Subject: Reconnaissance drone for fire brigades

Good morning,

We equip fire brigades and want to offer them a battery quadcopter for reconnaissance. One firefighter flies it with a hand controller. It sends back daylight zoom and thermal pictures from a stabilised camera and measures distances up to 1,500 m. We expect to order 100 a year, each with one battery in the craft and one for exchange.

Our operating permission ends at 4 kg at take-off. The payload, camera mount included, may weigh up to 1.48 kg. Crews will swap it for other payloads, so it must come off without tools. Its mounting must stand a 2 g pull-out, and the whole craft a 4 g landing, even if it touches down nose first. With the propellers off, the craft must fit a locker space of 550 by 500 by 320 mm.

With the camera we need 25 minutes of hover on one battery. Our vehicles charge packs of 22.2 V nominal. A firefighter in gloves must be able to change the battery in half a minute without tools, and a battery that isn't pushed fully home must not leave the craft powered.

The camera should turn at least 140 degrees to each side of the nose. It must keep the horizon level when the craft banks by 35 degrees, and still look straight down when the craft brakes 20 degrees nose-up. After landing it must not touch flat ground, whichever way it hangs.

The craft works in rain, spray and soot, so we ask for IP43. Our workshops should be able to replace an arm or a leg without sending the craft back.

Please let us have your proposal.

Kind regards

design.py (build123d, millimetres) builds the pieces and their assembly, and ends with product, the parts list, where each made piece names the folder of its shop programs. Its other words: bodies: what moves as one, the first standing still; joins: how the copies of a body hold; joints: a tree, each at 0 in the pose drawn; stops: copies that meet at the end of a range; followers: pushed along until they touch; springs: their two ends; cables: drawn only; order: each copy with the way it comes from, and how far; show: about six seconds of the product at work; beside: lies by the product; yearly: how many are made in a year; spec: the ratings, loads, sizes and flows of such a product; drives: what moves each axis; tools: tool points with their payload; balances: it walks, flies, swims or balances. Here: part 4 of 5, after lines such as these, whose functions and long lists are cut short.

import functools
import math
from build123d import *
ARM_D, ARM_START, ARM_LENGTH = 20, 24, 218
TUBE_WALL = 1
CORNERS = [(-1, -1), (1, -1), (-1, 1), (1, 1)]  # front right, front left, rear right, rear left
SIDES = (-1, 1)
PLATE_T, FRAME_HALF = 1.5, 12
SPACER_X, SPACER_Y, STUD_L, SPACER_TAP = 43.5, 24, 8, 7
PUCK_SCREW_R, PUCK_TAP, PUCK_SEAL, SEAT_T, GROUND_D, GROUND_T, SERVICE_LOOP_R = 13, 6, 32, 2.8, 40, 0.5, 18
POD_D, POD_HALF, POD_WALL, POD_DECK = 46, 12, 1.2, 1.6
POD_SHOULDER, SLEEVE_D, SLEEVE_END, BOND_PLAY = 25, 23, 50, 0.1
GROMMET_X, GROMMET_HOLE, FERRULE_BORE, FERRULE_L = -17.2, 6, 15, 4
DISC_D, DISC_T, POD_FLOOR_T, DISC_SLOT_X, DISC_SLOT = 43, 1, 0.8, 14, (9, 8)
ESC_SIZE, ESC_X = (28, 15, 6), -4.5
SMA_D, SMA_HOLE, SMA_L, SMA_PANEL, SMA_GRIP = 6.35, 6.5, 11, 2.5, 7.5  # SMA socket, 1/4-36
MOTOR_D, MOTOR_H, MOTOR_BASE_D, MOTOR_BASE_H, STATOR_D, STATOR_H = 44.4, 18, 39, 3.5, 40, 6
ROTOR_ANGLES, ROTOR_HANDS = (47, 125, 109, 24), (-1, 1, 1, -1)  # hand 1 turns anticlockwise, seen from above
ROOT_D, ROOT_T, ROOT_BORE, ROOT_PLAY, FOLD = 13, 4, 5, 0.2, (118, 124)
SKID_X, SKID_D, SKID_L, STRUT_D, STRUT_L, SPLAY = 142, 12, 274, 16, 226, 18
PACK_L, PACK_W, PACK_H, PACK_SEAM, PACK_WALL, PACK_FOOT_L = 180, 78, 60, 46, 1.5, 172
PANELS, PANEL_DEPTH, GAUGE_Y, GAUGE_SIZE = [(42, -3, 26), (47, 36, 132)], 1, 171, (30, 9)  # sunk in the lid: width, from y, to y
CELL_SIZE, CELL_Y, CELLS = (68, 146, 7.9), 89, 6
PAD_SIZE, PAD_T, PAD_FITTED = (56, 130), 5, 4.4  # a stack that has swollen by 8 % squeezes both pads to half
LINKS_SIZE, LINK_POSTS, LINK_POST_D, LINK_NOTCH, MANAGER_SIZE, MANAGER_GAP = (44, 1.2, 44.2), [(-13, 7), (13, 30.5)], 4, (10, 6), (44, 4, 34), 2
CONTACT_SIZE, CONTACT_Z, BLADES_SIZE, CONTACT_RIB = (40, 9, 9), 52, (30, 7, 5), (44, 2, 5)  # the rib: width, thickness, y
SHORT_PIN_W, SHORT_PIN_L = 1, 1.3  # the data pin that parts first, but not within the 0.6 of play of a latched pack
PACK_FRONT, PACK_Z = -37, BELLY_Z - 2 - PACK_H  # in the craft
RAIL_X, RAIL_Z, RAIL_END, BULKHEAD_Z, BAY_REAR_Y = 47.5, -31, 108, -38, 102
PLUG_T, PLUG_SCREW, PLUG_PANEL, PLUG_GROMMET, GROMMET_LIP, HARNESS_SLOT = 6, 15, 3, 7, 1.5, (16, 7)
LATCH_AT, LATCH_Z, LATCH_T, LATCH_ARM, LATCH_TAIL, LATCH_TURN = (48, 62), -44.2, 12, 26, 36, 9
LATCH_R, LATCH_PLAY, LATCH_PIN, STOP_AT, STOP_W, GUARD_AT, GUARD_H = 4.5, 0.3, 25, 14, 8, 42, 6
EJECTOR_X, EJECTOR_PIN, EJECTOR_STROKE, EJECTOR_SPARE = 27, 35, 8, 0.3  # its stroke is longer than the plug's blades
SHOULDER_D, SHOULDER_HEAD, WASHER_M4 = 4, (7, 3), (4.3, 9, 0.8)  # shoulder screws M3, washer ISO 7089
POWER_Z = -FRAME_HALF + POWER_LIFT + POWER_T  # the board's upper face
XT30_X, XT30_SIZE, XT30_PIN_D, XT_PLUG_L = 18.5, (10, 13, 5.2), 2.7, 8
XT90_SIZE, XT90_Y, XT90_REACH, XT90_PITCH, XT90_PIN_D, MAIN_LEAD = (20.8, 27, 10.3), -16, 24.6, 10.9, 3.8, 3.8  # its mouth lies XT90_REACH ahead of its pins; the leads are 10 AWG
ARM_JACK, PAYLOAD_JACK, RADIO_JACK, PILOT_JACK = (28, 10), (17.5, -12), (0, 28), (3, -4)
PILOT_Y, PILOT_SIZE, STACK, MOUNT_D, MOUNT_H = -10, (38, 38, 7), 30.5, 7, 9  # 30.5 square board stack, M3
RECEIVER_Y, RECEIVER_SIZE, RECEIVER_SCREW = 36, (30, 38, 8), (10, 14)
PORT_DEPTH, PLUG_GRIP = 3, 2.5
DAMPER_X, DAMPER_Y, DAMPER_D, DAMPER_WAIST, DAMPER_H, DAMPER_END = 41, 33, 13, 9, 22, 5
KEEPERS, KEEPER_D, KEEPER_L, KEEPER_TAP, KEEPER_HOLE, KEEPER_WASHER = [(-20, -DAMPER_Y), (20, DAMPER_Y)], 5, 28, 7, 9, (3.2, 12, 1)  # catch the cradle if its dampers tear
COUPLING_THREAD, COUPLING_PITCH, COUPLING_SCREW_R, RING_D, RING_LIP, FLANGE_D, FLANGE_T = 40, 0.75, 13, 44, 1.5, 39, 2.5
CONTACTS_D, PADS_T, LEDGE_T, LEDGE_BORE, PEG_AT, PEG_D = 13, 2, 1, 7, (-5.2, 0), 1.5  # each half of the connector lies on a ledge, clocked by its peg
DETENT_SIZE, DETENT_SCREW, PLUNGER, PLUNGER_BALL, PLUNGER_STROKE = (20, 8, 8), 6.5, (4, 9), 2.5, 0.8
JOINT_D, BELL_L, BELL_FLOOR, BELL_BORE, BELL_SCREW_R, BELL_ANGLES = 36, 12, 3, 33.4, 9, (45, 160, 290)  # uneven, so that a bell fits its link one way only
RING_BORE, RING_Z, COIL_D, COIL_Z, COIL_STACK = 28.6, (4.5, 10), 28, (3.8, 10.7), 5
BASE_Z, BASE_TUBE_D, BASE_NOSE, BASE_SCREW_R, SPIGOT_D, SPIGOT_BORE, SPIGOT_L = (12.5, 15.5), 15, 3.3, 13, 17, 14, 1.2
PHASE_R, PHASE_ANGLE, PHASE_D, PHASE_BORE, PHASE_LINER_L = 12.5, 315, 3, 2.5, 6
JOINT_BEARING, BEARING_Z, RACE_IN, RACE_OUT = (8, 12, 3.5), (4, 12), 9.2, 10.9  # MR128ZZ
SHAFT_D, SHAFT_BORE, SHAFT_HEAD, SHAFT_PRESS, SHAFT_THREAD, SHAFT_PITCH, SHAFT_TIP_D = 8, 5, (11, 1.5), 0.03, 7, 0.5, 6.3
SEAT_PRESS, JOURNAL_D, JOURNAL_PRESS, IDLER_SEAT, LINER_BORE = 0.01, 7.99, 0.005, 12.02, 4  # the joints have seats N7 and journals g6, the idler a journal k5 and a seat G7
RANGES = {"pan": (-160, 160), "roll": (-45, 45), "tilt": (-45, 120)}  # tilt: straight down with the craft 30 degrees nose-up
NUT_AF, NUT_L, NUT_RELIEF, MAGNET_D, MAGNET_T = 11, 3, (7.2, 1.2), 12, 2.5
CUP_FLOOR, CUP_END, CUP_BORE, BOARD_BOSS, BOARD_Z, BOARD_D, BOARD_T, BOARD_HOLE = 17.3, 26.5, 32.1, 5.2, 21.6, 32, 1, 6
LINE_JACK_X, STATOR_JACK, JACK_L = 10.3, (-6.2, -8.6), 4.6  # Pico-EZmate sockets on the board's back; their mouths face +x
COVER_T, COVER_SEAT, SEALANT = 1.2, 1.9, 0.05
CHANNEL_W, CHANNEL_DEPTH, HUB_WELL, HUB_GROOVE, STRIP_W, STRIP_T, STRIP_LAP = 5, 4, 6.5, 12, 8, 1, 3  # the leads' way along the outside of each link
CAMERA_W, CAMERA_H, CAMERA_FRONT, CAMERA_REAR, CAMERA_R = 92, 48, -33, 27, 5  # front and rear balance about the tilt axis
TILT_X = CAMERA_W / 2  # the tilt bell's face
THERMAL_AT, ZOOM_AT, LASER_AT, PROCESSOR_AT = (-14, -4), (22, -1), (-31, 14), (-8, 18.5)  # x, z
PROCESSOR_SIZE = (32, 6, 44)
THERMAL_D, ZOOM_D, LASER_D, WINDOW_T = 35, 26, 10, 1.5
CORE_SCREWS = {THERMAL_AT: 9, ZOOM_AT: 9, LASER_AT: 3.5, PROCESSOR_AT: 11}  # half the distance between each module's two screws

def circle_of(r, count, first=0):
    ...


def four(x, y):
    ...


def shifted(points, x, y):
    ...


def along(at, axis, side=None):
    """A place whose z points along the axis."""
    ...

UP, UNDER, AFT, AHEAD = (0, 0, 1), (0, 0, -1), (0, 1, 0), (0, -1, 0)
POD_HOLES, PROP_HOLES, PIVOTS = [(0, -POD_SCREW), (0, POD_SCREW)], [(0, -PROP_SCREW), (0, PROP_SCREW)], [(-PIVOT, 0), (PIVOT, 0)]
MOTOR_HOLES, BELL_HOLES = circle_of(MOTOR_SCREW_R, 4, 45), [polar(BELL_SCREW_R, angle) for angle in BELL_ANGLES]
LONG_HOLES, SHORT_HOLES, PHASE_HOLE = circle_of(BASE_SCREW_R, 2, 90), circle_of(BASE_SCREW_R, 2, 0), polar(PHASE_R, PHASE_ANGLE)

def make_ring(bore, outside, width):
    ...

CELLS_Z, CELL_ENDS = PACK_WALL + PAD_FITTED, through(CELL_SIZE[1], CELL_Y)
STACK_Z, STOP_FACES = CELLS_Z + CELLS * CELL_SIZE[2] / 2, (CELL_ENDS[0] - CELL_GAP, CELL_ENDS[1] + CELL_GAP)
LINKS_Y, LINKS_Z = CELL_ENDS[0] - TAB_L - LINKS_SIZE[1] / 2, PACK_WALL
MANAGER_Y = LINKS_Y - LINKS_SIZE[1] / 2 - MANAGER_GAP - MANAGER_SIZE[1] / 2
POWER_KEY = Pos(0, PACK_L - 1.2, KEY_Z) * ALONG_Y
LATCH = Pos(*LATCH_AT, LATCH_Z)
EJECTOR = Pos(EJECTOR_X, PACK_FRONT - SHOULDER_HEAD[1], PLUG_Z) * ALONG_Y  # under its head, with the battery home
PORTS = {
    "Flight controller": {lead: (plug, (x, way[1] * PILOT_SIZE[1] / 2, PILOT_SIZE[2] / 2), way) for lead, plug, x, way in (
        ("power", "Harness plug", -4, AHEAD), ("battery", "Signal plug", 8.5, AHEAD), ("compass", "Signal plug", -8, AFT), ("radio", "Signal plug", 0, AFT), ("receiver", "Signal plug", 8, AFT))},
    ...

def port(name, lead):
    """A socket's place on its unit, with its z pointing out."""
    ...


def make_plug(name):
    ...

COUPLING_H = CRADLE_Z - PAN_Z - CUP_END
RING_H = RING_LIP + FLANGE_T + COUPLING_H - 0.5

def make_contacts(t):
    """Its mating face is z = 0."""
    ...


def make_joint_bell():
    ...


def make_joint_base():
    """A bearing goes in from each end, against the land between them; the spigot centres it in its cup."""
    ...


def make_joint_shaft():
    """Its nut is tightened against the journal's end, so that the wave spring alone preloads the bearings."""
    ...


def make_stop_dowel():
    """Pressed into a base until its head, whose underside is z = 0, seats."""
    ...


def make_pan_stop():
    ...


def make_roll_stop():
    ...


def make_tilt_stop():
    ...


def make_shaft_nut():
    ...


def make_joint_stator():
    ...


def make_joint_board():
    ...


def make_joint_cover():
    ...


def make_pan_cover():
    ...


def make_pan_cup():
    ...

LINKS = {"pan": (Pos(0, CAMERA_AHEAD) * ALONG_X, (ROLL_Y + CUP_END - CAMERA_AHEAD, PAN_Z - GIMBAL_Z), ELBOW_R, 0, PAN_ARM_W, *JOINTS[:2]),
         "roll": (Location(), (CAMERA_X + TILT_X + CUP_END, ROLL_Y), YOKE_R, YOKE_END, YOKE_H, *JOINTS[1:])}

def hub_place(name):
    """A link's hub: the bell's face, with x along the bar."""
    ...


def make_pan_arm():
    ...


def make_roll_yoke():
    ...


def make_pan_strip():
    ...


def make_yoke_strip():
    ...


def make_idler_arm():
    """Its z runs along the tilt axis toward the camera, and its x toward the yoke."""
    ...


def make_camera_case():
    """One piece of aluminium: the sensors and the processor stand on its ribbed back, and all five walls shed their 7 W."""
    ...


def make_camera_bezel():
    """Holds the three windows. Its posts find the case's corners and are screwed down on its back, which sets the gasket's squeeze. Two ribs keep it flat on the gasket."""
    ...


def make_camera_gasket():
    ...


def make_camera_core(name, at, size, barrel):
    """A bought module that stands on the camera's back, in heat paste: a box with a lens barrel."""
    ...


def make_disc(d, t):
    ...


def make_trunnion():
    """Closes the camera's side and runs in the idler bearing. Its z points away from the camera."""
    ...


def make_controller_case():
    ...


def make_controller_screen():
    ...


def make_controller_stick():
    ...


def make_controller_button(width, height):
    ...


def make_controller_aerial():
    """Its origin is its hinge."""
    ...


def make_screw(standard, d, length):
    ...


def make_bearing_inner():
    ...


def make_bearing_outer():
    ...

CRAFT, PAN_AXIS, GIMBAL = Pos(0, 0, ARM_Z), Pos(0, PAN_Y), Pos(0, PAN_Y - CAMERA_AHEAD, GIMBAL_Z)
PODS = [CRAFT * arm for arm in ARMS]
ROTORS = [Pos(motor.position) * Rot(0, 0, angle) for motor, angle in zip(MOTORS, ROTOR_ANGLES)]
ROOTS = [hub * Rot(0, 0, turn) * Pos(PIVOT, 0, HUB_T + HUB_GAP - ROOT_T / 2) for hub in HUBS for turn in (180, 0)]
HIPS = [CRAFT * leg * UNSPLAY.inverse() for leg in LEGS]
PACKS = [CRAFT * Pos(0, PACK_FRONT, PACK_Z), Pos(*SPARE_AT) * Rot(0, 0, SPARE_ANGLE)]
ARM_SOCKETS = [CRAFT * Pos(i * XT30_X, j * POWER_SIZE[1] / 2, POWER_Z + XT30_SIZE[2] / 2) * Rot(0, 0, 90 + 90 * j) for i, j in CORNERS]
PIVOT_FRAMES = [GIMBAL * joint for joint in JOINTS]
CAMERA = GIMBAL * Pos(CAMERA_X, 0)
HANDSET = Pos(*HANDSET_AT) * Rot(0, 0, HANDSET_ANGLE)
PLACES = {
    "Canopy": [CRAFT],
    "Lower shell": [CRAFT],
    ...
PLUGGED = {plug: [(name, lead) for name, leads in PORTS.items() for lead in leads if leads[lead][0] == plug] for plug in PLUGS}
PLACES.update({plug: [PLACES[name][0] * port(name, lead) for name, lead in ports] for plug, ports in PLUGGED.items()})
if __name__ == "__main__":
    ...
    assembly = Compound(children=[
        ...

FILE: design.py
        *[place * make_contacts(COUPLING_H - LEDGE_T - COVER_T) for place in PLACES["Spring contacts"]],  # Spring contacts
        *[place * make_contacts(PADS_T) for place in PLACES["Contact pads"]],  # Contact pads
        *[place * make_pan_cup() for place in PLACES["Pan cup"]],  # Pan cup
        *[place * make_pan_cover() for place in PLACES["Pan cover"]],  # Pan cover
        *[place * make_joint_cover() for place in PLACES["Joint cover"]],  # Joint cover
        *[place * make_joint_bell() for place in PLACES["Joint bell"]],  # Joint bell
        *[place * make_joint_base() for place in PLACES["Joint base"]],  # Joint base
        *[place * make_joint_shaft() for place in PLACES["Joint shaft"]],  # Joint shaft
        *[place * make_ring(LINER_BORE, SHAFT_BORE - 0.05, BASE_Z[1] + NUT_L + MAGNET_T + SHAFT_HEAD[1]) for place in PLACES["Shaft liner"]],  # Shaft liner
        *[place * make_ring(PHASE_BORE, PHASE_D - 0.05, PHASE_LINER_L) for place in PLACES["Phase liner"]],  # Phase liner
        *[place * make_joint_stator() for place in PLACES["Joint stator"]],  # Joint stator
        *[place * make_ring(RING_BORE, BELL_BORE - 0.05, RING_Z[1] - RING_Z[0]) for place in PLACES["Joint rotor"]],  # Joint rotor
        *[place * make_pan_stop() for place in PLACES["Pan stop"]],  # Pan stop
        *[place * make_roll_stop() for place in PLACES["Roll stop"]],  # Roll stop
        *[place * make_tilt_stop() for place in PLACES["Tilt stop"]],  # Tilt stop
        *[place * make_stop_dowel() for place in PLACES["Stop dowel"]],  # Stop dowel
        *[place * make_ring(SHAFT_D + 0.05, 10, BEARING_Z[0] - BELL_FLOOR) for place in PLACES["Preload spring"]],  # Preload spring
        *[place * make_bearing_inner() for place in PLACES["Bearing inner ring"]],  # Bearing inner ring
        *[place * make_bearing_outer() for place in PLACES["Bearing outer ring"]],  # Bearing outer ring
        *[place * make_shaft_nut() for place in PLACES["Shaft nut"]],  # Shaft nut
        *[place * make_ring(SHAFT_TIP_D + 0.05, MAGNET_D, MAGNET_T) for place in PLACES["Encoder magnet"]],  # Encoder magnet
        *[place * make_joint_board() for place in PLACES["Joint board"]],  # Joint board
        *[place * make_screw("ISO7045", 2, 12) for place in PLACES["Link screw"]],  # Link screw
        *[place * make_screw("ISO7045", 2, 4) for place in PLACES["Bell screw"]],  # Bell screw
        *[place * make_screw("ISO7045", 2, 5) for place in PLACES["Base screw"]],  # Base screw
        *[place * make_screw("ISO7045", 2, 12) for place in PLACES["Cover screw"]],  # Cover screw
        *[place * make_pan_arm() for place in PLACES["Pan arm"]],  # Pan arm
        *[place * make_roll_yoke() for place in PLACES["Roll yoke"]],  # Roll yoke
        *[place * make_pan_strip() for place in PLACES["Pan strip"]],  # Pan strip
        *[place * make_yoke_strip() for place in PLACES["Yoke strip"]],  # Yoke strip
        *[place * make_idler_arm() for place in PLACES["Idler arm"]],  # Idler arm
        *[place * make_screw("ISO7380", 2.5, 8) for place in PLACES["Idler screw"]],  # Idler screw
        *[place * make_trunnion() for place in PLACES["Trunnion"]],  # Trunnion
        *[place * make_screw("ISO7045", 2, 5) for place in PLACES["Trunnion screw"]],  # Trunnion screw
        *[place * make_camera_case() for place in PLACES["Camera case"]],  # Camera case
        *[place * make_camera_bezel() for place in PLACES["Camera bezel"]],  # Camera bezel
        *[place * make_camera_gasket() for place in PLACES["Camera gasket"]],  # Camera gasket
        *[place * make_screw("TAPPING", 2.2, 6.5) for place in PLACES["Back screw"]],  # Back screw
        *[place * make_camera_core("Thermal camera", THERMAL_AT, (24, 24, 30), THERMAL_D - 2) for place in PLACES["Thermal camera"]],  # Thermal camera
        *[place * make_camera_core("Zoom camera", ZOOM_AT, (28, 28, 46), ZOOM_D - 2) for place in PLACES["Zoom camera"]],  # Zoom camera
        *[place * make_camera_core("Rangefinder", LASER_AT, (11, 11, 30), LASER_D + 1) for place in PLACES["Rangefinder"]],  # Rangefinder
        *[place * make_camera_core("Video processor", PROCESSOR_AT, PROCESSOR_SIZE, 0) for place in PLACES["Video processor"]],  # Video processor
        *[place * make_screw("ISO7045", 2, 5) for place in PLACES["Core screw"]],  # Core screw
        *[place * make_disc(THERMAL_D, WINDOW_T) for place in PLACES["Thermal window"]],  # Thermal window
        *[place * make_disc(ZOOM_D, WINDOW_T) for place in PLACES["Zoom window"]],  # Zoom window
        *[place * make_disc(LASER_D, WINDOW_T) for place in PLACES["Laser window"]],  # Laser window
        *[place * make_plug("Signal plug") for place in PLACES["Signal plug"]],  # Signal plug
        *[place * make_plug("Camera plug") for place in PLACES["Camera plug"]],  # Camera plug
        *[place * make_plug("Harness plug") for place in PLACES["Harness plug"]],  # Harness plug
        *[place * make_plug("Payload plug") for place in PLACES["Payload plug"]],  # Payload plug
        *[place * make_plug("Coax plug") for place in PLACES["Coax plug"]],  # Coax plug
        *[place * make_controller_case() for place in PLACES["Controller case"]],  # Controller case
        *[place * make_controller_screen() for place in PLACES["Controller screen"]],  # Controller screen
        *[place * make_controller_stick() for place in PLACES["Controller stick"]],  # Controller stick
        *[place * make_controller_button(20, 9) for place in PLACES["Controller key"]],  # Controller key
        *[place * make_controller_button(8, 8) for place in PLACES["Controller button"]],  # Controller button
        *[place * make_controller_aerial() for place in PLACES["Controller aerial"]],  # Controller aerial
    ])


# What the pieces are

RED, BLACK, GIMBAL_GREY, ANODISED, CARBON = "#e02a20 paint", "black plastic", "#28282a paint", "black anodised", "#1c1c1e plastic"
ALLOY = "aluminium 6061-T6"
MOTOR = "brushless outrunner motor 4006, 380 KV, 25.2 V 16 A, shaft 4"
TORQUER = "frameless gimbal motor 28 x 5, 22 V 0.56 A, 22 ohm, 0.08 N m"
BEARING = "ball bearing MR128ZZ 8 x 12 x 3.5"
DAMPER = "waisted silicone damper 13 x 22, two tapped holes M3"
CONTROLLER = "hand controller with 7 inch screen, two sticks and two folding aerials"
TUBE_PIN = {"bought": "ISO2338 2x4", "material": "stainless steel"}
PITCHES = {2: 0.4, 2.5: 0.45, 3: 0.5, 4: 0.7, SMA_D: 0.706, SHAFT_THREAD: SHAFT_PITCH, COUPLING_THREAD: COUPLING_PITCH}


def tapped(d, points, z0, z1, male=False):
    return [{"male": male, "d": d, "pitch": PITCHES[d], "from": [x, y, z0], "to": [x, y, z1]} for x, y in points]


def made(material, finish, **more):
    return {"material": material, "finish": finish, **more}


def unit(name, finish, grams, threads=None, material="plastic"):
    return {"bought": name, "finish": finish, "material": material, "grams": grams, **({"threads": threads} if threads else {})}


def screw(name):
    return {"bought": name, "material": "stainless steel", "finish": "black"}


def tube(d, length, more=""):
    return unit(f"carbon fibre tube, roll-wrapped, {d} x {d - 2 * TUBE_WALL}, {length} long{more}", CARBON, round(0.00155 * math.pi * (d - TUBE_WALL) * TUBE_WALL * length, 1), material="carbon fibre")


def shoulder_screw(length, thread, grams):
    return unit(f"shoulder screw {SHOULDER_D} x {length:g}, M3 x {thread}, stainless", "steel", grams, tapped(3, [(0, 0)], -length, -length - thread, True), "stainless steel")


def core(name, grams, at):
    return unit(name, ANODISED, grams, tapped(2, [(side * CORE_SCREWS[at], 0) for side in SIDES], 0, 4), "aluminium and glass")


PIECES = {
    "Canopy": made("PA12", RED),
    "Lower shell": made("PA12", RED),
    "Vent grille": made("PA12", BLACK),
    "Vent mesh": unit("water-repellent vent mesh 9 x 52, self-adhesive, open to air", BLACK, 0.05, material="polyester mesh"),
    "Shell insert": {"bought": "INSERT M2.5x4"},
    "Shell screw": screw("ISO7380 M2.5x8"),
    "Puck antenna": unit("multi-band helical GNSS antenna 42 x 35, 3.3 V", "dark grey plastic", 18, tapped(2.5, circle_of(PUCK_SCREW_R, 3), 0, PUCK_TAP)),
    "Ground plane": made("aluminium 5052-H32", "aluminium"),
    "Puck screw": screw("ISO7380 M2.5x8"),
    "Puck seal": {"bought": "ORING 32x2", "material": "rubber EPDM"},
    "Lower plate": made("aluminium 7075-T6", ANODISED),
    "Lead seal": made("foam", "black rubber"),
    "Upper plate": made("aluminium 7075-T6", ANODISED),
    "Clamp saddle": made("aluminium 7075-T6", ANODISED),
    "Clamp cap": made("aluminium 7075-T6", ANODISED),
    "Saddle screw": screw("ISO7380 M3x6"),
    "Clamp screw": unit("flanged button head screw ISO 7380-2, M3 x 18", "black", 1.2, tapped(3, [(0, 0)], 0, -18, True), "stainless steel"),
    "Frame spacer": made(ALLOY, ANODISED, threads=tapped(3, [(0, 0)], 2 * FRAME_HALF, 2 * FRAME_HALF - SPACER_TAP) + tapped(3, [(0, 0)], 0, -STUD_L, True)),
    "Spacer screw": screw("ISO7380 M3x6"),
    "Arm tube": tube(ARM_D, ARM_LENGTH, ", with two pin holes"),
    "Arm ferrule": made("PA12", BLACK),
    "Arm seal": {"bought": "ORING 20x2", "material": "rubber EPDM"},
    "Pod pin": TUBE_PIN,
    "Saddle pin": TUBE_PIN,
    "Motor pod": made(ALLOY, ANODISED),
    "Pod grommet": {**unit("rubber grommet for a 6 mm hole, 6 x 4, 1.5 mm panel", "black rubber", 0.23, material="rubber"), "flexible": True},
    "Lamp cap": made("PA12", "translucent white plastic"),
    "Antenna cap": made("PA12", BLACK),
    "Lamp board": made("FR4", "white"),
    "Pod floor": made("aluminium 5052-H32", ANODISED),
    "Cap screw": screw("ISO7045 M2x8"),
    "Speed controller": unit("sealed brushless speed controller 6S, 25.2 V, 30 A", "blue plastic", 7),
    "Antenna socket": unit("SMA bulkhead socket, angled, 1/4-36, thread 11 long", "gold", 3, tapped(SMA_D, [(0, 0)], 0, -SMA_L, True), "brass"),
    "Antenna nut": unit("panel nut 1/4-36, 8 across flats", "blackened steel", 0.3, tapped(SMA_D, [(0, 0)], 0, 1.6), "brass"),
    "Rod antenna": unit("dipole antenna 2.4 GHz, SMA, 84 long", BLACK, 6, tapped(SMA_D, [(0, 0)], 0, -SMA_GRIP)),
    "Motor base": unit(MOTOR, ANODISED, 7, tapped(3, MOTOR_HOLES, 0, MOTOR_BASE_H), "aluminium 7075"),
    "Motor stator": unit(MOTOR, "copper", 27, material="copper on silicon steel"),
    "Motor bearing": unit(MOTOR, "steel", 1, material="bearing steel"),
    "Motor bell": unit(MOTOR, ANODISED, 7, tapped(3, PROP_HOLES, MOTOR_H, MOTOR_H - 4.5), "aluminium and steel"),
    "Motor magnet ring": unit(MOTOR, "polished steel", 14, material="steel with neodymium magnets"),
    "Motor screw": screw("ISO7380 M3x5"),
    "Hub": made("aluminium 7075-T6", ANODISED),
    "Hub plate": made("aluminium 7075-T6", ANODISED),
    "Hub screw": screw("ISO7380 M3x14"),
    "Blade screw": screw("ISO4762 M3x10"),
    "Blade washer": unit("ptfe washer 5 x 10 x 0.5", "white plastic", 0.06, material="PTFE"),
    "Blade spring": unit("light wave spring 5 x 10, stainless, 10 N at 0.5 high, free 1.2", "steel", 0.06, material="stainless spring steel"),
    "Left blade": made("PA6-GF30", "grey plastic"),
    "Right blade": made("PA6-GF30", "grey plastic"),
    "Leg socket": made(ALLOY, ANODISED),
    "Tongue screw": screw("ISO7380 M3x8"),
    "Socket screw": screw("ISO7380 M3x10"),
    "Leg strut": tube(STRUT_D, STRUT_L, ", with a pin hole and a notch"),
    "Skid tee": made("PA12", BLACK),
    "Socket pin": TUBE_PIN,
    "Tee pin": TUBE_PIN,
    "Skid": tube(SKID_D, SKID_L),
    "Skid cushion": made("foam", "black rubber"),
    "Battery bay": made("PA12", BLACK),
    "Bay insert": {"bought": "INSERT M3x4"},
    "Bay screw": screw("ISO7380 M3x8"),
    "Battery plug": unit(f"blade battery plug, keyed, 2 poles 80 A and 6 data pins, one cut to {SHORT_PIN_L} long", BLACK, 9, [{"male": False, "d": 3, "pitch": PITCHES[3], "from": [side * PLUG_SCREW, -PLUG_T, 0], "to": [side * PLUG_SCREW, -1, 0]} for side in SIDES]),
    "Plug grommet": {**unit("rubber grommet for a 7 mm hole, 7 x 4, 3 mm panel", "black rubber", 0.33, material="rubber"), "flexible": True},
    "Plug screw": shoulder_screw(PLUG_PANEL + 2 * GROMMET_LIP, 4, 1.7),
    "Ejector": shoulder_screw(EJECTOR_PIN, 6, 4.7),
    "Ejector washer": {"bought": "ISO7089 M4", "material": "stainless steel"},
    "Ejector nut": {"bought": "ISO10511 M3"},
    "Ejector spring": made("stainless steel 304", "steel"),
    "Battery latch": made("PA12", BLACK),
    "Latch pivot": shoulder_screw(LATCH_PIN, 4, 3.5),
    "Latch spring": made("stainless steel 304", "steel"),
    "Battery case": made("PA12", "#2a2a2c plastic"),
    "Battery lid": made("PA12", "#2a2a2c plastic"),
    "Battery screw": screw("TAPPING 2.2x9.5"),
    "Cell": unit("lithium polymer pouch cell 7.9 x 68 x 146, 3.7 V, 10 Ah, 10 C", "aluminium", 192, material="cell in aluminium foil"),
    "Cell pad": made("foam", "black rubber"),
    "Wall pad": made("foam", "black rubber"),
    "Shoulder pad": made("foam", "black rubber"),
    "Cell links": unit("slotted series link board for 6 pouch cells, with 80 A fuse", "green", 8, material="FR4 and copper"),
    "Battery manager": unit("6S battery protection and management module with balancer, thermistor and interlock input, 80 A", "green", 16, material="FR4 and copper"),
    "Battery socket": unit("blade battery socket, keyed, 2 poles 80 A and 6 data pins", BLACK, 9),
    "Battery gauge": unit("membrane charge gauge with a test key and four lamps", BLACK, 0.5),
    "Power key": unit("membrane power key with four charge lamps", BLACK, 0.7),
    "Battery vent": unit("self-adhesive vent patch 10, water-repellent, open to gas", BLACK, 0.02, material="polyester membrane"),
    "Power board": made("FR4", "green"),
    "Board spacer": unit("aluminium round spacer M3 x 3, plain, outside 6", "aluminium", 0.16, material="aluminium"),
    "Board screw": screw("ISO7380 M3x12"),
    "Lock nut": {"bought": "ISO10511 M3"},
    "Arm socket": unit("XT30PW board socket, 2 poles, 30 A", "yellow plastic", 1.2),
    "Arm plug": unit("XT30U cable plug, 2 poles, 30 A", "yellow plastic", 0.9),
    "Main socket": unit("XT90PW board socket, 2 poles, 90 A", "yellow plastic", 7.5),
    "Main plug": unit("XT90 cable plug, 2 poles, 90 A", "yellow plastic", 6.5),
    "Flight controller": unit("flight controller with two inertial sensors and barometer, 30.5 stack, 5 V 2 W", "orange plastic", 14),
    "Soft mount": unit("anti-vibration standoff M3, 7 x 9, two tapped holes", "blue plastic", 0.6, tapped(3, [(0, 0)], 0, MOUNT_H / 2 - 0.3) + tapped(3, [(0, 0)], MOUNT_H, MOUNT_H / 2 + 0.3), "brass bonded in elastomer"),
    "Mount screw": screw("ISO7380 M3x5"),
    "Stack screw": screw("ISO7380 M3x10"),
    "Positioning receiver": unit("dual-antenna RTK GNSS receiver, 5 V 1 W", "aluminium", 14, tapped(2.5, four(*RECEIVER_SCREW), 0, 5), "aluminium"),
    "Receiver screw": screw("ISO7380 M2.5x5"),
    "Radio": unit("video and control radio, air unit, 2.4 GHz, 12 V 4 W", "aluminium", 22, material="aluminium"),
    "Heat sink": made("aluminium 6063-T6", ANODISED),
    "Radio screw": screw("ISO7380 M2.5x12"),
    "Compass": unit("three-axis compass module, 5 V", BLACK, 2),
    "Hanger plate": made(ALLOY, ANODISED),
    "Hanger screw": screw("ISO7380 M3x10"),
    "Cradle plate": made(ALLOY, ANODISED),
    "Damper": unit(DAMPER, "black rubber", 1.8, material="silicone"),
    "Damper end": unit(DAMPER, ANODISED, 0.5, tapped(3, [(0, 0)], 0, DAMPER_END), "aluminium"),
    "Damper screw": {"bought": "ISO7380 M3x6", "material": "stainless steel", "finish": "steel"},
    "Keeper": unit("aluminium round standoff 5 x 28, two tapped holes M3", ANODISED, 1.2, tapped(3, [(0, 0)], 0, KEEPER_TAP) + tapped(3, [(0, 0)], KEEPER_L, KEEPER_L - KEEPER_TAP), "aluminium"),
    "Keeper washer": unit("fender washer 3.2 x 12 x 1, stainless", "steel", 0.8, material="stainless steel"),
    "Keeper screw": screw("ISO7380 M3x6"),
    "Gimbal box": made("PA12", BLACK),
    "Box seal": made("foam", "black rubber"),
    "Gimbal controller": unit("three-axis gimbal controller, 7 to 26 V, 1 W", "green", 7, material="FR4 and copper"),
    "Box screw": screw("TAPPING 2.2x6.5"),
    "Coupling socket": made(ALLOY, ANODISED, threads=tapped(COUPLING_THREAD, [(0, 0)], 0, COUPLING_H, True)),
    "Coupling screw": screw("ISO7380 M2.5x5"),
    "Coupling ring": made(ALLOY, ANODISED, threads=tapped(COUPLING_THREAD, [(0, 0)], RING_H, RING_LIP + FLANGE_T)),
    "Detent block": made(ALLOY, ANODISED),
    "Detent screw": screw("ISO7380 M2.5x8"),
    "Ball plunger": unit("spring ball plunger M4 x 9, ball 2.5, stroke 0.8, 4 to 10 N, stainless", "steel", 0.7, tapped(PLUNGER[0], [(0, 0)], 0, -PLUNGER[1], True), "stainless steel"),
    "Spring contacts": unit("round spring-pin connector 13, 16 poles, 2 A", BLACK, 1.2),
    "Contact pads": unit("round pad connector 13, 16 poles, 2 A", "gold", 0.6),
    "Pan cup": made(ALLOY, ANODISED),
    "Pan cover": made("PA12", GIMBAL_GREY),
    "Joint cover": made("PA12", GIMBAL_GREY),
    "Joint bell": made(ALLOY, ANODISED),
    "Joint base": made(ALLOY, ANODISED),
    "Joint shaft": made("stainless steel 303", "steel", threads=tapped(SHAFT_THREAD, [(0, 0)], BASE_Z[1] + NUT_L, BASE_Z[1] + 2 * SHAFT_PITCH, True)),
    "Shaft liner": unit("nylon sleeving 4 x 5, 22.5 long", "white plastic", 0.2, material="PA12"),
    "Phase liner": unit("nylon sleeving 2.5 x 3, 6 long", "white plastic", 0.02, material="PA12"),
    "Joint stator": unit(TORQUER, "copper", 15, material="copper on silicon steel"),
    "Joint rotor": unit(TORQUER, "steel", 10, material="steel with neodymium magnets"),
    "Pan stop": made("stainless steel 304", "steel"),
    "Roll stop": made("stainless steel 304", "steel"),
    "Tilt stop": made("stainless steel 304", "steel"),
    "Stop dowel": made("stainless steel 303", "steel"),
    "Preload spring": unit("wave spring 8 x 10, stainless, 15 N at 1 high, free 1.6", "steel", 0.1, material="stainless spring steel"),
    "Bearing inner ring": unit(BEARING, "steel", 0.5, material="bearing steel"),
    "Bearing outer ring": unit(BEARING, "steel", 0.7, material="bearing steel"),
    "Shaft nut": made("brass C360", "brass", threads=tapped(SHAFT_THREAD, [(0, 0)], NUT_RELIEF[1], NUT_L)),
    "Encoder magnet": unit("ring magnet 12 x 6.35 x 2.5, neodymium, magnetised across", "nickel", 1.5, material="neodymium"),
    "Joint board": made("FR4", "black"),
    "Link screw": screw("ISO7045 M2x12"),
    "Bell screw": screw("ISO7045 M2x4"),
    "Base screw": screw("ISO7045 M2x5"),
    "Cover screw": screw("ISO7045 M2x12"),
    "Pan arm": made(ALLOY, ANODISED),
    "Roll yoke": made(ALLOY, ANODISED),
    "Pan strip": made("PA12", GIMBAL_GREY),
    "Yoke strip": made("PA12", GIMBAL_GREY),
    "Idler arm": made(ALLOY, ANODISED),
    "Idler screw": screw("ISO7380 M2.5x8"),
    "Trunnion": made("stainless steel 303", "steel"),
    "Trunnion screw": screw("ISO7045 M2x5"),
    "Camera case": made(ALLOY, ANODISED),
    "Camera bezel": made("PA12", GIMBAL_GREY),
    "Camera gasket": made("foam", "black rubber"),
    "Back screw": screw("TAPPING 2.2x6.5"),
    "Thermal camera": core("thermal camera core 640 x 512 with 25 mm lens, 5 V 1 W", 68, THERMAL_AT),
    "Zoom camera": core("zoom block camera 1920 x 1080, 12 V 2 W", 55, ZOOM_AT),
    "Rangefinder": core("laser rangefinder module 5 to 1500 m, 5 V 1 W", 12, LASER_AT),
    "Video processor": core("video encoder and tracking module with inertial sensor, 7 to 26 V, 3 W", 14, PROCESSOR_AT),
    "Core screw": screw("ISO7045 M2x5"),
    "Thermal window": unit("germanium window 35 x 1.5", "#55575a plastic", 7.7, material="germanium glass"),
    "Zoom window": unit("glass window 26 x 1.5", "clear", 2, material="glass"),
    "Laser window": unit("glass window 10 x 1.5", "clear", 0.3, material="glass"),
    "Signal plug": unit("JST GH cable plug, 4 poles, 1 A", "white plastic", 0.1),
    "Camera plug": unit("JST GH cable plug, 5 poles, 1 A", "white plastic", 0.1),
    "Harness plug": unit("JST GH cable plug, 10 poles, 1 A", "white plastic", 0.2),
    "Payload plug": unit("JST PH cable plug, 5 poles, 2 A", "white plastic", 0.3),
    "Coax plug": unit("MMCX coax cable plug", "gold", 0.4, material="brass"),
    "Controller case": unit(CONTROLLER, "#2b2b2d plastic", 1040),
    "Controller screen": unit(CONTROLLER, "#3c3c3e paint", 110, material="glass"),
    "Controller stick": unit(CONTROLLER, ANODISED, 6),
    "Controller key": unit(CONTROLLER, "aluminium", 1),
    "Controller button": unit(CONTROLLER, "dark grey plastic", 1),
    "Controller aerial": unit(CONTROLLER, BLACK, 15),
}
for name, piece in PIECES.items():
    if "bought" not in piece:
        piece["folder"] = name.lower().replace(" ", "_")


# Bodies, joins and joints

def every(*names):
    return [f"{name}-{k + 1}" for name in names for k in range(len(PLACES[name]))]


def share(k, parts, *names):
    """Of each piece named, the copies that fall to the k-th of so many like assemblies."""
    return [f"{name}-{k * (len(PLACES[name]) // parts) + i + 1}" for name in names for i in range(len(PLACES[name]) // parts)]


def place_of(copy):
    name, _, number = copy.rpartition("-")
    return PLACES[name][int(number) - 1]


def point(place, *at):
    return [round(v, 3) for v in (place * Pos(*(at or (0, 0, 0)))).position]


def heading(place, way=(0, 0, 1)):
    return [round(v, 5) + 0 for v in ((place * Pos(*way)).position - place.position).normalized()]


def joined(how, first, second):
    """Each copy of the first list to the copy of the second that it belongs to."""
    return [[copy, second[k * len(second) // len(first)], how] for k, copy in enumerate(first)]


ROTOR_NAMES = ["front right rotor", "front left rotor", "rear right rotor", "rear left rotor"]
BLADES = [f"{'Left' if ROTOR_HANDS[k // 2] > 0 else 'Right'} blade-{2 * (k // 4) + k % 2 + 1}" for k in range(8)]
BLADE_NAMES = [f"{rotor} blade {n}" for rotor in ROTOR_NAMES for n in (1, 2)]
CAPS, STOPS = every("Lamp cap", "Antenna cap"), every("Pan stop", "Roll stop", "Tilt stop")
COVERS, CUPS = every("Pan cover", "Joint cover"), every("Pan cup", "Pan arm", "Roll yoke")
PACK_PIECES = ["Battery case", "Battery lid", "Battery screw", "Cell", "Cell pad", "Wall pad", "Shoulder pad", "Cell links", "Battery manager", "Battery socket", "Battery gauge", "Power key", "Battery vent"]
CONTROLLER_COPIES = every("Controller case", "Controller screen", "Controller stick", "Controller key", "Controller button", "Controller aerial")
CORES = every("Thermal camera", "Zoom camera", "Rangefinder", "Video processor")
PANE_COPIES = every("Thermal window", "Zoom window", "Laser window")


def plugs(*names):
    """The plugs that sit in these units."""
    return [f"{plug}-{k}" for plug, ports in PLUGGED.items() for k, (name, _) in enumerate(ports, 1) if name in names]


def bell_screws(k):
    return share(k, 2, "Link screw") if k < 2 else every("Bell screw")


def turning(k):
    return share(k, 3, "Joint bell", "Joint shaft", "Shaft liner", "Joint rotor", "Preload spring", "Bearing inner ring", "Shaft nut", "Encoder magnet") + bell_screws(k) + [STOPS[k]]


def standing(k):
    return share(k, 3, "Joint base", "Joint stator", "Phase liner", "Bearing outer ring", "Stop dowel", "Joint board", "Base screw", "Cover screw") + [COVERS[k], CUPS[k]]


BODIES = {
    "airframe": ["Lower plate-1"],
    **{name: share(k, 4, "Motor bell", "Motor magnet ring", "Hub", "Hub plate", "Hub screw", "Blade screw", "Blade washer", "Blade spring") for k, name in enumerate(ROTOR_NAMES)},
    **{name: [copy] for name, copy in zip(BLADE_NAMES, BLADES)},
    "pan arm": turning(0) + standing(1) + every("Pan strip"),
    "roll yoke": turning(1) + standing(2) + ["Bearing outer ring-7"] + every("Yoke strip", "Idler arm", "Idler screw"),
    "camera": turning(2) + CORES + plugs("Video processor") + PANE_COPIES + ["Bearing inner ring-7"] + every("Camera case", "Camera bezel", "Camera gasket", "Back screw", "Core screw", "Trunnion", "Trunnion screw"),
    "battery": share(0, 2, *PACK_PIECES),
    "latch": every("Battery latch"),
    "ejector": every("Ejector", "Ejector washer", "Ejector nut"),
    "left aerial": ["Controller aerial-1"],
    "right aerial": ["Controller aerial-2"],
}

JOINS = [
    *joined("press", every("Shell insert"), every("Canopy")), *joined("press", every("Bay insert"), every("Battery bay")),
    # Epoxy, which also seals the holes of the pins
    *joined("glue", every("Arm tube"), every("Motor pod")), *joined("glue", every("Arm ferrule"), every("Arm tube")), *joined("glue", every("Leg strut", "Skid", "Tee pin"), every("Skid tee") * 3),
    *joined("glue", every("Vent grille"), every("Canopy")), *joined("glue", every("Spring contacts", "Contact pads"), every("Coupling socket", "Pan cover")),
    *joined("glue", every("Joint rotor") + STOPS, every("Joint bell") * 2), *joined("glue", every("Joint stator", "Phase liner"), every("Joint base") * 2),
    *joined("glue", every("Shaft liner") + every("Encoder magnet"), every("Joint shaft") * 2),
    # Retaining compound, so that no press goes through the idler's balls
    ["Bearing outer ring-7", "Idler arm-1", "glue"],
    # Contact cement
    *joined("glue", every("Skid cushion"), every("Skid")),
    # Silicone sealant, which can be cut open; it also fills the pods' grommets round the phase leads
    *joined("glue", every("Battery lid"), every("Battery case")), *joined("glue", every("Battery socket"), every("Battery lid")), *joined("glue", PANE_COPIES, every("Camera bezel")),
    *joined("glue", every("Pan strip", "Yoke strip") + COVERS[1:], CUPS[1:] * 2), *joined("glue", every("Joint bell"), CUPS[1:] + every("Camera case")), *joined("glue", every("Gimbal box"), every("Cradle plate")),
    # Adhesive tape; under the speed controllers it conducts heat
    *joined("glue", every("Speed controller"), every("Pod floor")), *joined("glue", every("Vent mesh"), every("Canopy")), *joined("glue", every("Compass", "Lead seal"), every("Lower plate")),
    *joined("glue", every("Gimbal controller", "Box seal"), every("Gimbal box")), *joined("glue", every("Camera gasket"), every("Camera bezel")),
    *joined("glue", every("Battery gauge", "Power key"), every("Battery lid") * 2), *joined("glue", every("Battery vent"), every("Battery case")),
    *joined("glue", every("Cell pad"), [f"Cell-{n}" for n in (1, CELLS, CELLS + 1, 2 * CELLS)]),
    *[[copy, f"Cell-{k * CELLS + CELLS // 2}", "glue"] for k in range(2) for copy in share(k, 2, "Wall pad", "Shoulder pad")],
    *joined("solder", every("Cell"), every("Cell links")), *joined("solder", every("Battery manager"), every("Cell links")), *joined("solder", every("Arm socket", "Main socket"), every("Power board")),
    *joined("clamp", every("Clamp cap"), every("Arm tube")), *joined("clamp", every("Leg socket"), every("Leg strut")),
    *joined("press", every("Pod pin", "Saddle pin", "Socket pin"), every("Motor pod") + every("Clamp saddle")[1::2] + every("Leg socket")),
    *joined("press", every("Joint shaft"), every("Joint bell")), ["Bearing inner ring-7", "Trunnion-1", "press"],
    *joined("press", every("Stop dowel") + every("Bearing outer ring")[:6:2] + every("Bearing outer ring")[1:6:2], every("Joint base") * 3),
    # The plugs hold by their sprung contacts and latches and pull out by hand
    *joined("press", every("Arm plug", "Main plug"), every("Arm socket", "Main socket")), *[[copy, f"{name}-1", "press"] for name in PORTS for copy in plugs(name)],
]
# Each gimbal joint's inner rings slide on their shaft, where a wave spring preloads them with 15 N; the nut goes against the shaft's shoulder with 0.3 N m, and the magnet bonded over it keeps it from backing off.
# Every screw that ends in metal without a lock nut goes in with medium thread locker.

FOLDED = {"left aerial": 90, "right aerial": 90}
FIRST = [{}, {"after": FOLDED}, {}, {}]

AXES = [
    *[{"name": name, "type": "hinge", "on": "airframe", "moves": name, "at": point(rotor), "axis": [0, 0, hand], **first} for name, rotor, hand, first in zip(ROTOR_NAMES, ROTORS, ROTOR_HANDS, FIRST)],
    *[{"name": name, "type": "hinge", "on": ROTOR_NAMES[k // 2], "moves": name, "at": point(ROOTS[k]), "axis": [0, 0, ROTOR_HANDS[k // 2]], "range": [-FOLD[0], FOLD[1]], **FIRST[k // 2],
       "holds_by": [f"Blade washer-{k + 1}", BLADES[k]]} for k, name in enumerate(BLADE_NAMES)],
    {"name": "pan", "type": "hinge", "on": "airframe", "moves": "pan arm", "at": point(PIVOT_FRAMES[0]), "axis": [0, 0, 1], "range": list(RANGES["pan"])},
    {"name": "roll", "type": "hinge", "on": "pan arm", "moves": "roll yoke", "at": point(PIVOT_FRAMES[1]), "axis": [0, 1, 0], "range": list(RANGES["roll"])},
    {"name": "tilt", "type": "hinge", "on": "roll yoke", "moves": "camera", "at": point(PIVOT_FRAMES[2]), "axis": [1, 0, 0], "range": list(RANGES["tilt"])},
    {"name": "latch", "type": "hinge", "on": "airframe", "moves": "latch", "at": point(CRAFT * LATCH), "axis": [0, 0, 1], "range": [0, LATCH_TURN]},
    {"name": "battery", "type": "slide", "on": "airframe", "moves": "battery", "at": point(PACKS[0], 0, 0, CONTACT_Z), "axis": [0, 1, 0], "range": [0, RAIL_END - PACK_FRONT + 5], "comes_out": True,
     "after": {"latch": LATCH_TURN}, "holds_by": ["Battery latch-1", "Battery case-1"]},
    {"name": "ejector", "type": "slide", "on": "airframe", "moves": "ejector", "at": point(CRAFT * EJECTOR), "axis": [0, 1, 0], "range": [-EJECTOR_SPARE, EJECTOR_STROKE]},
    *[{"name": name, "type": "hinge", "on": "airframe", "moves": name, "at": point(place_of(copy)), "axis": heading(HANDSET, (-1, 0, 0)), "range": [0, 90], "holds_by": [copy, "Controller case-1"]}
      for name, copy in zip(FOLDED, every("Controller aerial"))],
]

DRIVES = [
    *[{"joint": name, "by": [f"Motor stator-{k + 1}", f"Motor magnet ring-{k + 1}"], "rated": 0.2, "peak": 0.4, "speed": 39000} for k, name in enumerate(ROTOR_NAMES)],
    *[{"joint": name, "by": [f"Joint stator-{k + 1}", f"Joint rotor-{k + 1}"], "rated": 0.08, "peak": 0.14, "speed": 120} for k, name in enumerate(("pan", "roll", "tilt"))],
]


# Order of assembly

def put(copies, way=(0, 0, 1), travel=30):
    """Steps that bring copies in along a way of their own; those that come from one side share a step."""
    steps = {}
    for copy in copies:
        steps.setdefault(tuple(heading(place_of(copy), way)), []).append(copy)
    return [{"put": some, "from": list(side), "travel": travel} for side, some in steps.items()]


def one_by_one(copies, way=(0, 0, 1), travel=30):
    return [step for copy in copies for step in put([copy], way, travel)]


def group(name, steps, side, travel):
    """Built aside, then brought in whole."""
    return [{"group": name, "steps": steps}, {"put": ["@" + name], "from": list(side), "travel": travel}]


def arm_steps(k):
    cap = put([CAPS[k]]) + (put([f"Antenna socket-{k - 1}"]) + put([f"Antenna nut-{k - 1}"]) if k > 1 else [])
    return [*put(share(k, 4, "Motor pod")), *put(share(k, 4, "Arm tube"), travel=40), *put(share(k, 4, "Pod pin"), UNDER), *put(share(k, 4, "Arm ferrule")), *put(share(k, 4, "Arm seal"), travel=70), *put(share(k, 4, "Pod grommet")),
            *put(share(k, 4, "Motor base", "Motor stator", "Motor bearing", "Motor bell", "Motor magnet ring")), *put(share(k, 4, "Motor screw")),
            *group(f"speed controller {k + 1}", put(share(k, 4, "Pod floor")) + put(share(k, 4, "Speed controller")), UNDER, 30), *put(every("Lamp board")[k:k + 1]), *group(f"pod cap {k + 1}", cap, UNDER, 30),
            *put(share(k, 4, "Cap screw")), *(put([f"Rod antenna-{k - 1}"], UNDER) if k > 1 else [])]


def leg_steps(k):
    return [*put(share(k, 2, "Skid tee")), *put(share(k, 2, "Skid"), travel=SKID_L), *put(share(k, 2, "Skid cushion")), *put(share(k, 2, "Leg strut"), travel=40), *put(share(k, 2, "Tee pin"))]


def bearing(n, way=UP):
    return put([f"Bearing inner ring-{n}", f"Bearing outer ring-{n}"], way)


def joint_steps(k):
    base = [*put(share(k, 3, "Joint base")), *bearing(2 * k + 1, UNDER), *bearing(2 * k + 2), *put(share(k, 3, "Stop dowel", "Phase liner")), *put(share(k, 3, "Joint stator"), UNDER)]
    return [*put(share(k, 3, "Joint bell")), *put(share(k, 3, "Joint shaft"), UNDER), *put(share(k, 3, "Joint rotor")), *put([STOPS[k]]), *put(share(k, 3, "Preload spring")),
            *group(f"joint base {k + 1}", base, heading(PIVOT_FRAMES[k]), 30), *put(share(k, 3, "Shaft nut")), *put(share(k, 3, "Encoder magnet")), *put(share(k, 3, "Shaft liner"))]


def on_its_bell(k):
    return [*group(f"joint {k + 1}", joint_steps(k), heading(PIVOT_FRAMES[k]), 30), *put(bell_screws(k), travel=CAMERA_W + 10 if k == 2 else 20)]


def closed_cup(k, strip=()):
    """A link's strip slides in under the bell once the leads are plugged, and the cover laps its other end."""
    cover = group("pan cover", put([COVERS[k]]) + put(every("Contact pads"), UNDER), UP, 30) if k == 0 else put([COVERS[k]])
    return [*put(share(k, 3, "Base screw")), *put(share(k, 3, "Joint board"), UNDER), *strip, *cover, *put(share(k, 3, "Cover screw"))]


def pack_steps(k):
    """Links, manager and socket are soldered in the open; the boards slide down their grooves, and the lid comes down over the wired socket."""
    stack = [*one_by_one(share(k, 2, "Cell")), *put(share(k, 2, "Cell links"), AHEAD), *put(share(k, 2, "Battery manager"), AHEAD),
             *put(share(k, 2, "Cell pad")[:1], UNDER), *put(share(k, 2, "Cell pad")[1:] + share(k, 2, "Wall pad", "Shoulder pad"))]
    lid = [*put(share(k, 2, "Battery lid")), *put(share(k, 2, "Battery gauge", "Power key"))]
    return [*put(share(k, 2, "Battery case")), *put(share(k, 2, "Battery vent"), travel=3), *group(f"cells {k + 1}", stack, UP, 60), *put(share(k, 2, "Battery socket")),
            *group(f"battery lid {k + 1}", lid, UP, 30), *put(share(k, 2, "Battery screw"))]


def propeller_steps(k):
    return [*put(share(k, 4, "Hub")), *put(share(k, 4, "Blade spring")), *put(share(k, 4, "Blade washer")), *put(BLADES[2 * k:2 * k + 2]), *put(share(k, 4, "Hub plate")), *put(share(k, 4, "Blade screw"))]


def plug_in(*names):
    return put(plugs(*names), travel=PORT_DEPTH + 1)


BAY_STEPS = [*put(every("Battery bay")), *put(every("Bay insert")), *put(every("Plug grommet")), *put(every("Battery plug"), AFT), *put(every("Plug screw")),
             *put(every("Ejector spring")), *put(every("Ejector washer"), UNDER), *put(every("Ejector"), travel=50), *put(every("Ejector nut")), *put(every("Latch spring"), UNDER)]
BOARD_STEPS = [*put(every("Power board")), *put(every("Arm socket", "Main socket"))]
KEEL_STEPS = [*put(every("Lower plate")), *put(every("Clamp saddle"), UNDER), *put(every("Saddle screw", "Saddle pin")),
              *[step for k in range(2) for step in group(f"leg socket {k + 1}", one_by_one(share(k, 2, "Leg socket", "Socket pin")), UP, 60)], *put(every("Tongue screw")[:4]),
              *put(every("Board screw")), *put(every("Board spacer")), *group("power board", BOARD_STEPS, UP, 30), *put(every("Lock nut")[:4]),
              *put(every("Radio", "Compass")), *put(every("Heat sink")), *put(every("Radio screw")), *plug_in("Radio", "Compass")]
DECK_STEPS = [*put(every("Upper plate")), *put(every("Soft mount", "Positioning receiver")), *put(every("Mount screw", "Receiver screw")), *put(every("Flight controller")), *put(every("Stack screw"))]
HANGER_STEPS = [*put(every("Hanger plate")), *[{"put": [f"Damper-{n}", f"Damper end-{n}", f"Damper end-{n + 4}"], "from": UNDER, "travel": 30} for n in range(1, 5)], *put(every("Keeper"), UNDER),
                *put(every("Damper screw")[4:] + every("Keeper screw")[2:])]
CANOPY_STEPS = [*put(every("Canopy")), *put(every("Shell insert")), *put(every("Vent mesh")), *put(every("Vent grille")), *put(every("Puck seal")), *put(every("Puck antenna")), *put(every("Ground plane"), UNDER, 40), *put(every("Puck screw"))]
BOX_STEPS = [*put(every("Gimbal box")), *group("gimbal controller", put(every("Gimbal controller")) + plug_in("Gimbal controller"), UNDER, 30), *put(every("Box seal"), UNDER, 10)]
CRADLE_STEPS = [*put(every("Cradle plate")), *group("coupling", put(every("Coupling socket")) + put(every("Spring contacts"), UNDER), UNDER, 20), *put(every("Detent block"), UNDER),
                *put(every("Coupling screw", "Detent screw")), *put(every("Ball plunger"), UNDER), *group("gimbal box", BOX_STEPS, UP, 30), *put(every("Box screw"))]
BEZEL_STEPS = [*put(every("Camera bezel")), *put(PANE_COPIES), *put(every("Camera gasket"), UNDER, 70)]
CAMERA_STEPS = [*put(every("Camera case")), *on_its_bell(2), *group("trunnion", put(every("Trunnion")) + bearing(7, UNDER), (-1, 0, 0), 20), *put(every("Trunnion screw")),
                *put(CORES[:3], travel=70), *group("processor", put(CORES[3:]) + plug_in("Video processor"), AHEAD, 70), *put(every("Core screw")), *group("bezel", BEZEL_STEPS, AHEAD, 70), *put(every("Back screw"))]
YOKE_STEPS = [*put(every("Roll yoke")), *on_its_bell(1), *group("camera", CAMERA_STEPS, (-1, 0, 0), 130), *closed_cup(2, put(every("Yoke strip"), (1, 0, 0), 60)), *put(every("Idler arm"), UNDER), *put(every("Idler screw"))]
GIMBAL_STEPS = [*put(every("Pan arm")), *on_its_bell(0), *group("pan cup", put(every("Pan cup")) + put(every("Coupling ring"), UNDER), UP, 30), *closed_cup(0),
                *group("yoke", YOKE_STEPS, AHEAD, 120), *closed_cup(1, put(every("Pan strip"), AFT, 60))]
ORDER = [
    *BAY_STEPS, *put(every("Lower shell")), *group("keel", KEEL_STEPS, UP, 60), *put(every("Frame spacer", "Bay screw")),
    {"group": "hanger", "steps": HANGER_STEPS}, {"put": ["@hanger"], "path": [[0, 0, -3], [0, -11, 0], [0, 0, -40]]},  # past the ejector's tip
    *put(every("Hanger screw")), *put(every("Lock nut")[4:]), *put(every("Arm plug"), AHEAD, 10), *put(every("Main plug"), AHEAD, 15), *put(every("Lead seal")),
    *[step for k in range(4) for step in group(f"arm {k + 1}", arm_steps(k), UP, 40)], *put(every("Clamp cap")),
    *group("deck", DECK_STEPS, UP, 30), *put(every("Clamp screw", "Spacer screw") + every("Tongue screw")[4:]), *plug_in("Flight controller", "Positioning receiver"),
    *group("canopy", CANOPY_STEPS, UP, 60), *put(every("Shell screw")),
    *[step for k in range(2) for step in group(f"leg {k + 1}", leg_steps(k), heading(HIPS[k], UNDER), 40)], *put(every("Socket screw")),
    *group("cradle", CRADLE_STEPS, UNDER, 30), *put(every("Keeper washer")), *put(every("Damper screw")[:4] + every("Keeper screw")[:2]), *group("gimbal", GIMBAL_STEPS, UNDER, 20),
    *[step for k in range(4) for step in group(f"propeller {k + 1}", propeller_steps(k), UP, 20)], *put(every("Hub screw")),
    # The latch is fitted once; in use the battery goes in after it and rocks it aside by its ramp
    *group("battery", pack_steps(0), AFT, PACK_L), *put(every("Battery latch"), UNDER, 50), *put(every("Latch pivot"), travel=40),
    *group("exchange battery", pack_steps(1), AHEAD, 100),
    {"put": CONTROLLER_COPIES, "from": heading(HANDSET, AFT), "travel": 200},
]


# Cables

def stop(place, at, way, body="airframe"):
    return [body, point(place, *at), heading(place, way)]


def cable(d, colour, *stops):
    return {"d": d, "finish": f"{colour} rubber", "through": list(stops)}


def at_plug(name, lead, way, body="airframe", lane=0):
    """A lead's end at the back of its plug: it leaves the plug going UP, and enters it going UNDER."""
    return stop(PLACES[name][0] * port(name, lead), (lane, 0, PLUG_GRIP), way, body)


def arm_cables(k):
    (i, j), pod, end = CORNERS[k], PODS[k], ARM_START + ARM_LENGTH
    inward, esc, floor = (1, 0, 0), ESC_X + ESC_SIZE[0] / 2, -POD_HALF
    wires = [cable(1.6, "black", stop(pod, (*at, floor + ESC_SIZE[2]), UP), stop(pod, (*at, POD_HALF + MOTOR_BASE_H + 1), UP)) for at in shifted(circle_of(1, 3), GROMMET_X, 0)]
    for side, colour in zip(SIDES, ("red", "black")):
        wires.append(cable(2, colour, stop(pod, (esc, -4 * side, floor + 3), inward), stop(pod, (ARM_START + 2, -4 * side, -3), inward), stop(pod, (end, -4 * side, -3), inward),
                           stop(ARM_SOCKETS[k], (2.3 * side, -XT_PLUG_L, 0), AFT)))

    def to_jack(lane):
        x = i * ARM_JACK[0] + lane * j
        return [stop(pod, (end - 20, lane, 3), inward), stop(pod, (end, lane, 3), inward), stop(CRAFT, (i * 21 + lane * j, j * 42, 4), (0, -j, 0)),
                stop(CRAFT, (x, j * (ARM_JACK[1] + 9), 4), (0, -j, 0)), stop(CRAFT, (x, j * ARM_JACK[1], POWER_Z), UNDER)]

    wires.append(cable(1.4, "white", stop(pod, (esc, -6.3, floor + 5), inward), stop(pod, (ARM_START + 2, -1, 1), inward), *to_jack(-1)))
    if j < 0:
        wires.append(cable(1.4, "yellow", stop(pod, (DISC_SLOT_X, 0, floor - POD_FLOOR_T), UP), stop(pod, (DISC_SLOT_X, 0, floor + 3.5), UP), stop(pod, (DISC_SLOT_X + 5, 0, floor + 8.5), inward),
                           stop(pod, (SLEEVE_END, 0, floor + 8.5), inward), *to_jack(1)))
    else:
        wires.append(cable(1.4, "brown", stop(pod, (5, 0, floor - 5.5), inward), stop(pod, (DISC_SLOT_X - 1, 0, floor - 0.5), (2, 0, 3)), stop(pod, (ARM_START, 0, -6), inward), stop(pod, (end, 0, -6), inward),
                           stop(CRAFT, (i * 19, 56, -6.5), (-i, 0, 0)), stop(CRAFT, (i * 13, 62, -7), AFT), at_plug("Radio", "right" if i < 0 else "left", UNDER)))
    return wires


def pack_cables(pack, body):
    at = lambda place, way: stop(pack, place, way, body)
    top, z, lane, bend = LINKS_Z + MANAGER_SIZE[2], STACK_Z + (CELLS * CELL_SIZE[2] + PAD_FITTED) / 2, (PAD_SIZE[0] + CELL_SIZE[0]) / 4, 3.2
    front, rear, y, notch = CELL_ENDS[0] - 1.7, CELL_ENDS[1] + 1.7, MANAGER_Y + 0.8, LINKS_Z + LINKS_SIZE[2] - LINK_NOTCH[1] / 2

    def over_the_cells(side):
        return [at((side * 12, rear, z), (side, 0, 0)), at((side * (lane - bend), rear, z), (side, 0, 0)), at((side * lane, rear - bend, z), AHEAD), at((side * lane, front + bend, z), AHEAD),
                at((side * (lane - bend), front, z), (-side, 0, 0)), at((side * (3 + bend), front, z), (-side, 0, 0)), at((side * 3, front, z - bend), UNDER),
                at((side * 3, LINKS_Y, notch), AHEAD), at((side * 3, y, top + 2), UNDER), at((side * 3, y, top), UNDER)]

    return [*[cable(d, colour, at((x, y, top), UP), at((x, y, CONTACT_Z - CONTACT_SIZE[2] / 2), UP)) for d, colour, x in ((MAIN_LEAD, "red", 7), (MAIN_LEAD, "black", -7), (1.4, "white", 0))],
            cable(1, "white", at((0, GAUGE_Y, PACK_H - 1.2), UNDER), at((-bend, GAUGE_Y - 1, z), (-1, -1, 0)), *over_the_cells(-1)),
            cable(1, "white", stop(pack * POWER_KEY, (0, 0, 0), UNDER, body), stop(pack * POWER_KEY, (0, 0, -3), UNDER, body), *over_the_cells(1))]


def gimbal_cables():
    """Five wires side by side carry supply and bus from socket to socket, and the video lead lies over them. lane: across the five; lift: above them."""
    pan, roll, tilt = PIVOT_FRAMES
    level, pads, out, inward = BOARD_Z + BOARD_T + 0.6, CUP_END + COVER_T - PADS_T, (1, 0, 0), (-1, 0, 0)
    bend, well = lambda lift: 2.4 + 1.1 * lift, 1.1 - HUB_WELL
    camera_hub = CAMERA * along((TILT_X, 0, 0), out, UP)

    def out_of_shaft(hub, lane, lift, body):
        return [stop(hub, (lift, lane, well + lift + bend(lift)), UNDER, body), stop(hub, (lift + bend(lift), lane, well + lift), out, body)]

    def along_link(name, lane, lift, body):
        side, (x, y), radius, *_, cup = LINKS[name]
        hub, depth = GIMBAL * hub_place(name), CUP_END - level - lift
        return [*out_of_shaft(hub, lane, lift, body), stop(hub, (HUB_GROOVE + 1, lane, -depth), out, body), stop(GIMBAL * side, (x - radius, y - depth, -lane), out, body),
                stop(GIMBAL * side, (x - depth, y - radius, -lane), AHEAD, body), stop(GIMBAL * cup, (LINE_JACK_X + JACK_L / 2, -lane, level + lift), inward, body)]

    def down_the_shaft(frame, lane, lift, body):
        side = 1 if lift else -1
        start = [] if lift else [stop(frame, (JACK_L / 2 - LINE_JACK_X, lane, level), out, body)]
        return [*start, stop(frame, (side * (lift + bend(lift)), lane, level + lift), (-side, 0, 0), body), stop(frame, (lift, lane, level + lift - bend(lift)), UNDER, body)]

    inside = lambda at, way: stop(CAMERA, at, way, "camera")
    (middle, top), side_x, lift = PROCESSOR_AT, TILT_X + well, 1.1
    past_the_post = lambda y, lift: [inside((side_x + lift, y, top - 10), UP), inside((side_x - 3.6 + 0.7 * lift, y, top - 4.2 + 0.7 * lift), (-1, 0, 1)), inside((side_x - 11, y, top + lift), inward)]
    wires = [cable(1.2, "grey", stop(pan, (lift, 0, pads), UNDER), *along_link("pan", 0, lift, "pan arm"), *down_the_shaft(roll, 0, lift, "pan arm"), *along_link("roll", 0, lift, "roll yoke"),
                   *down_the_shaft(tilt, 0, lift, "roll yoke"), *out_of_shaft(camera_hub, 0, lift, "camera"), *past_the_post(0, lift),
                   at_plug("Video processor", "video", UNDER, "camera"))]
    for lane, colour in zip((-1.4, -0.7, 0, 0.7, 1.4), ("black", "red", "white", "red", "black")):
        wires += [cable(0.7, colour, stop(pan, (-2.4, lane, pads), UNDER), stop(pan, (level - pads - 2.4, lane, level), inward), stop(pan, (JACK_L / 2 - LINE_JACK_X, lane, level), inward)),
                  cable(0.7, colour, stop(pan, (0, lane, pads), UNDER), *along_link("pan", lane, 0, "pan arm")),
                  cable(0.7, colour, *down_the_shaft(roll, lane, 0, "pan arm"), *along_link("roll", lane, 0, "roll yoke")),
                  cable(0.7, colour, *down_the_shaft(tilt, lane, 0, "roll yoke"), *out_of_shaft(camera_hub, lane, 0, "camera"), *past_the_post(-lane, 0),
                        inside((middle + PROCESSOR_SIZE[0] / 2 + PLUG_GRIP, -lane, top), inward))]
    for frame, body in zip(PIVOT_FRAMES, ("airframe", "pan arm", "roll yoke")):
        for x, y in shifted([(0.4, -0.7), (0.4, 0), (0.4, 0.7)], *PHASE_HOLE):
            wires.append(cable(0.7, "black", stop(frame, (x, y, COIL_Z[1]), UP, body), stop(frame, (x, y, level - bend(0)), UP, body), stop(frame, (x - bend(0), y, level), inward, body),
                               stop(frame, (STATOR_JACK[0] + JACK_L / 2, y + STATOR_JACK[1] - PHASE_HOLE[1], level), inward, body)))
    under = top - PROCESSOR_SIZE[1] / 2
    return wires + [cable(1.4, "grey", inside((ZOOM_AT[0] - 14, 16, under - 6), inward), inside((ZOOM_AT[0] - 20, 16, under), UP)),
                    cable(1.4, "grey", inside((THERMAL_AT[0], 16, THERMAL_AT[1] + 12), UP), inside((THERMAL_AT[0], 16, under), UP)),
                    cable(1.4, "grey", inside((LASER_AT[0] + 5.5, 8, under - 5), out), inside((LASER_AT[0] + 10.5, 8, under), UP))]
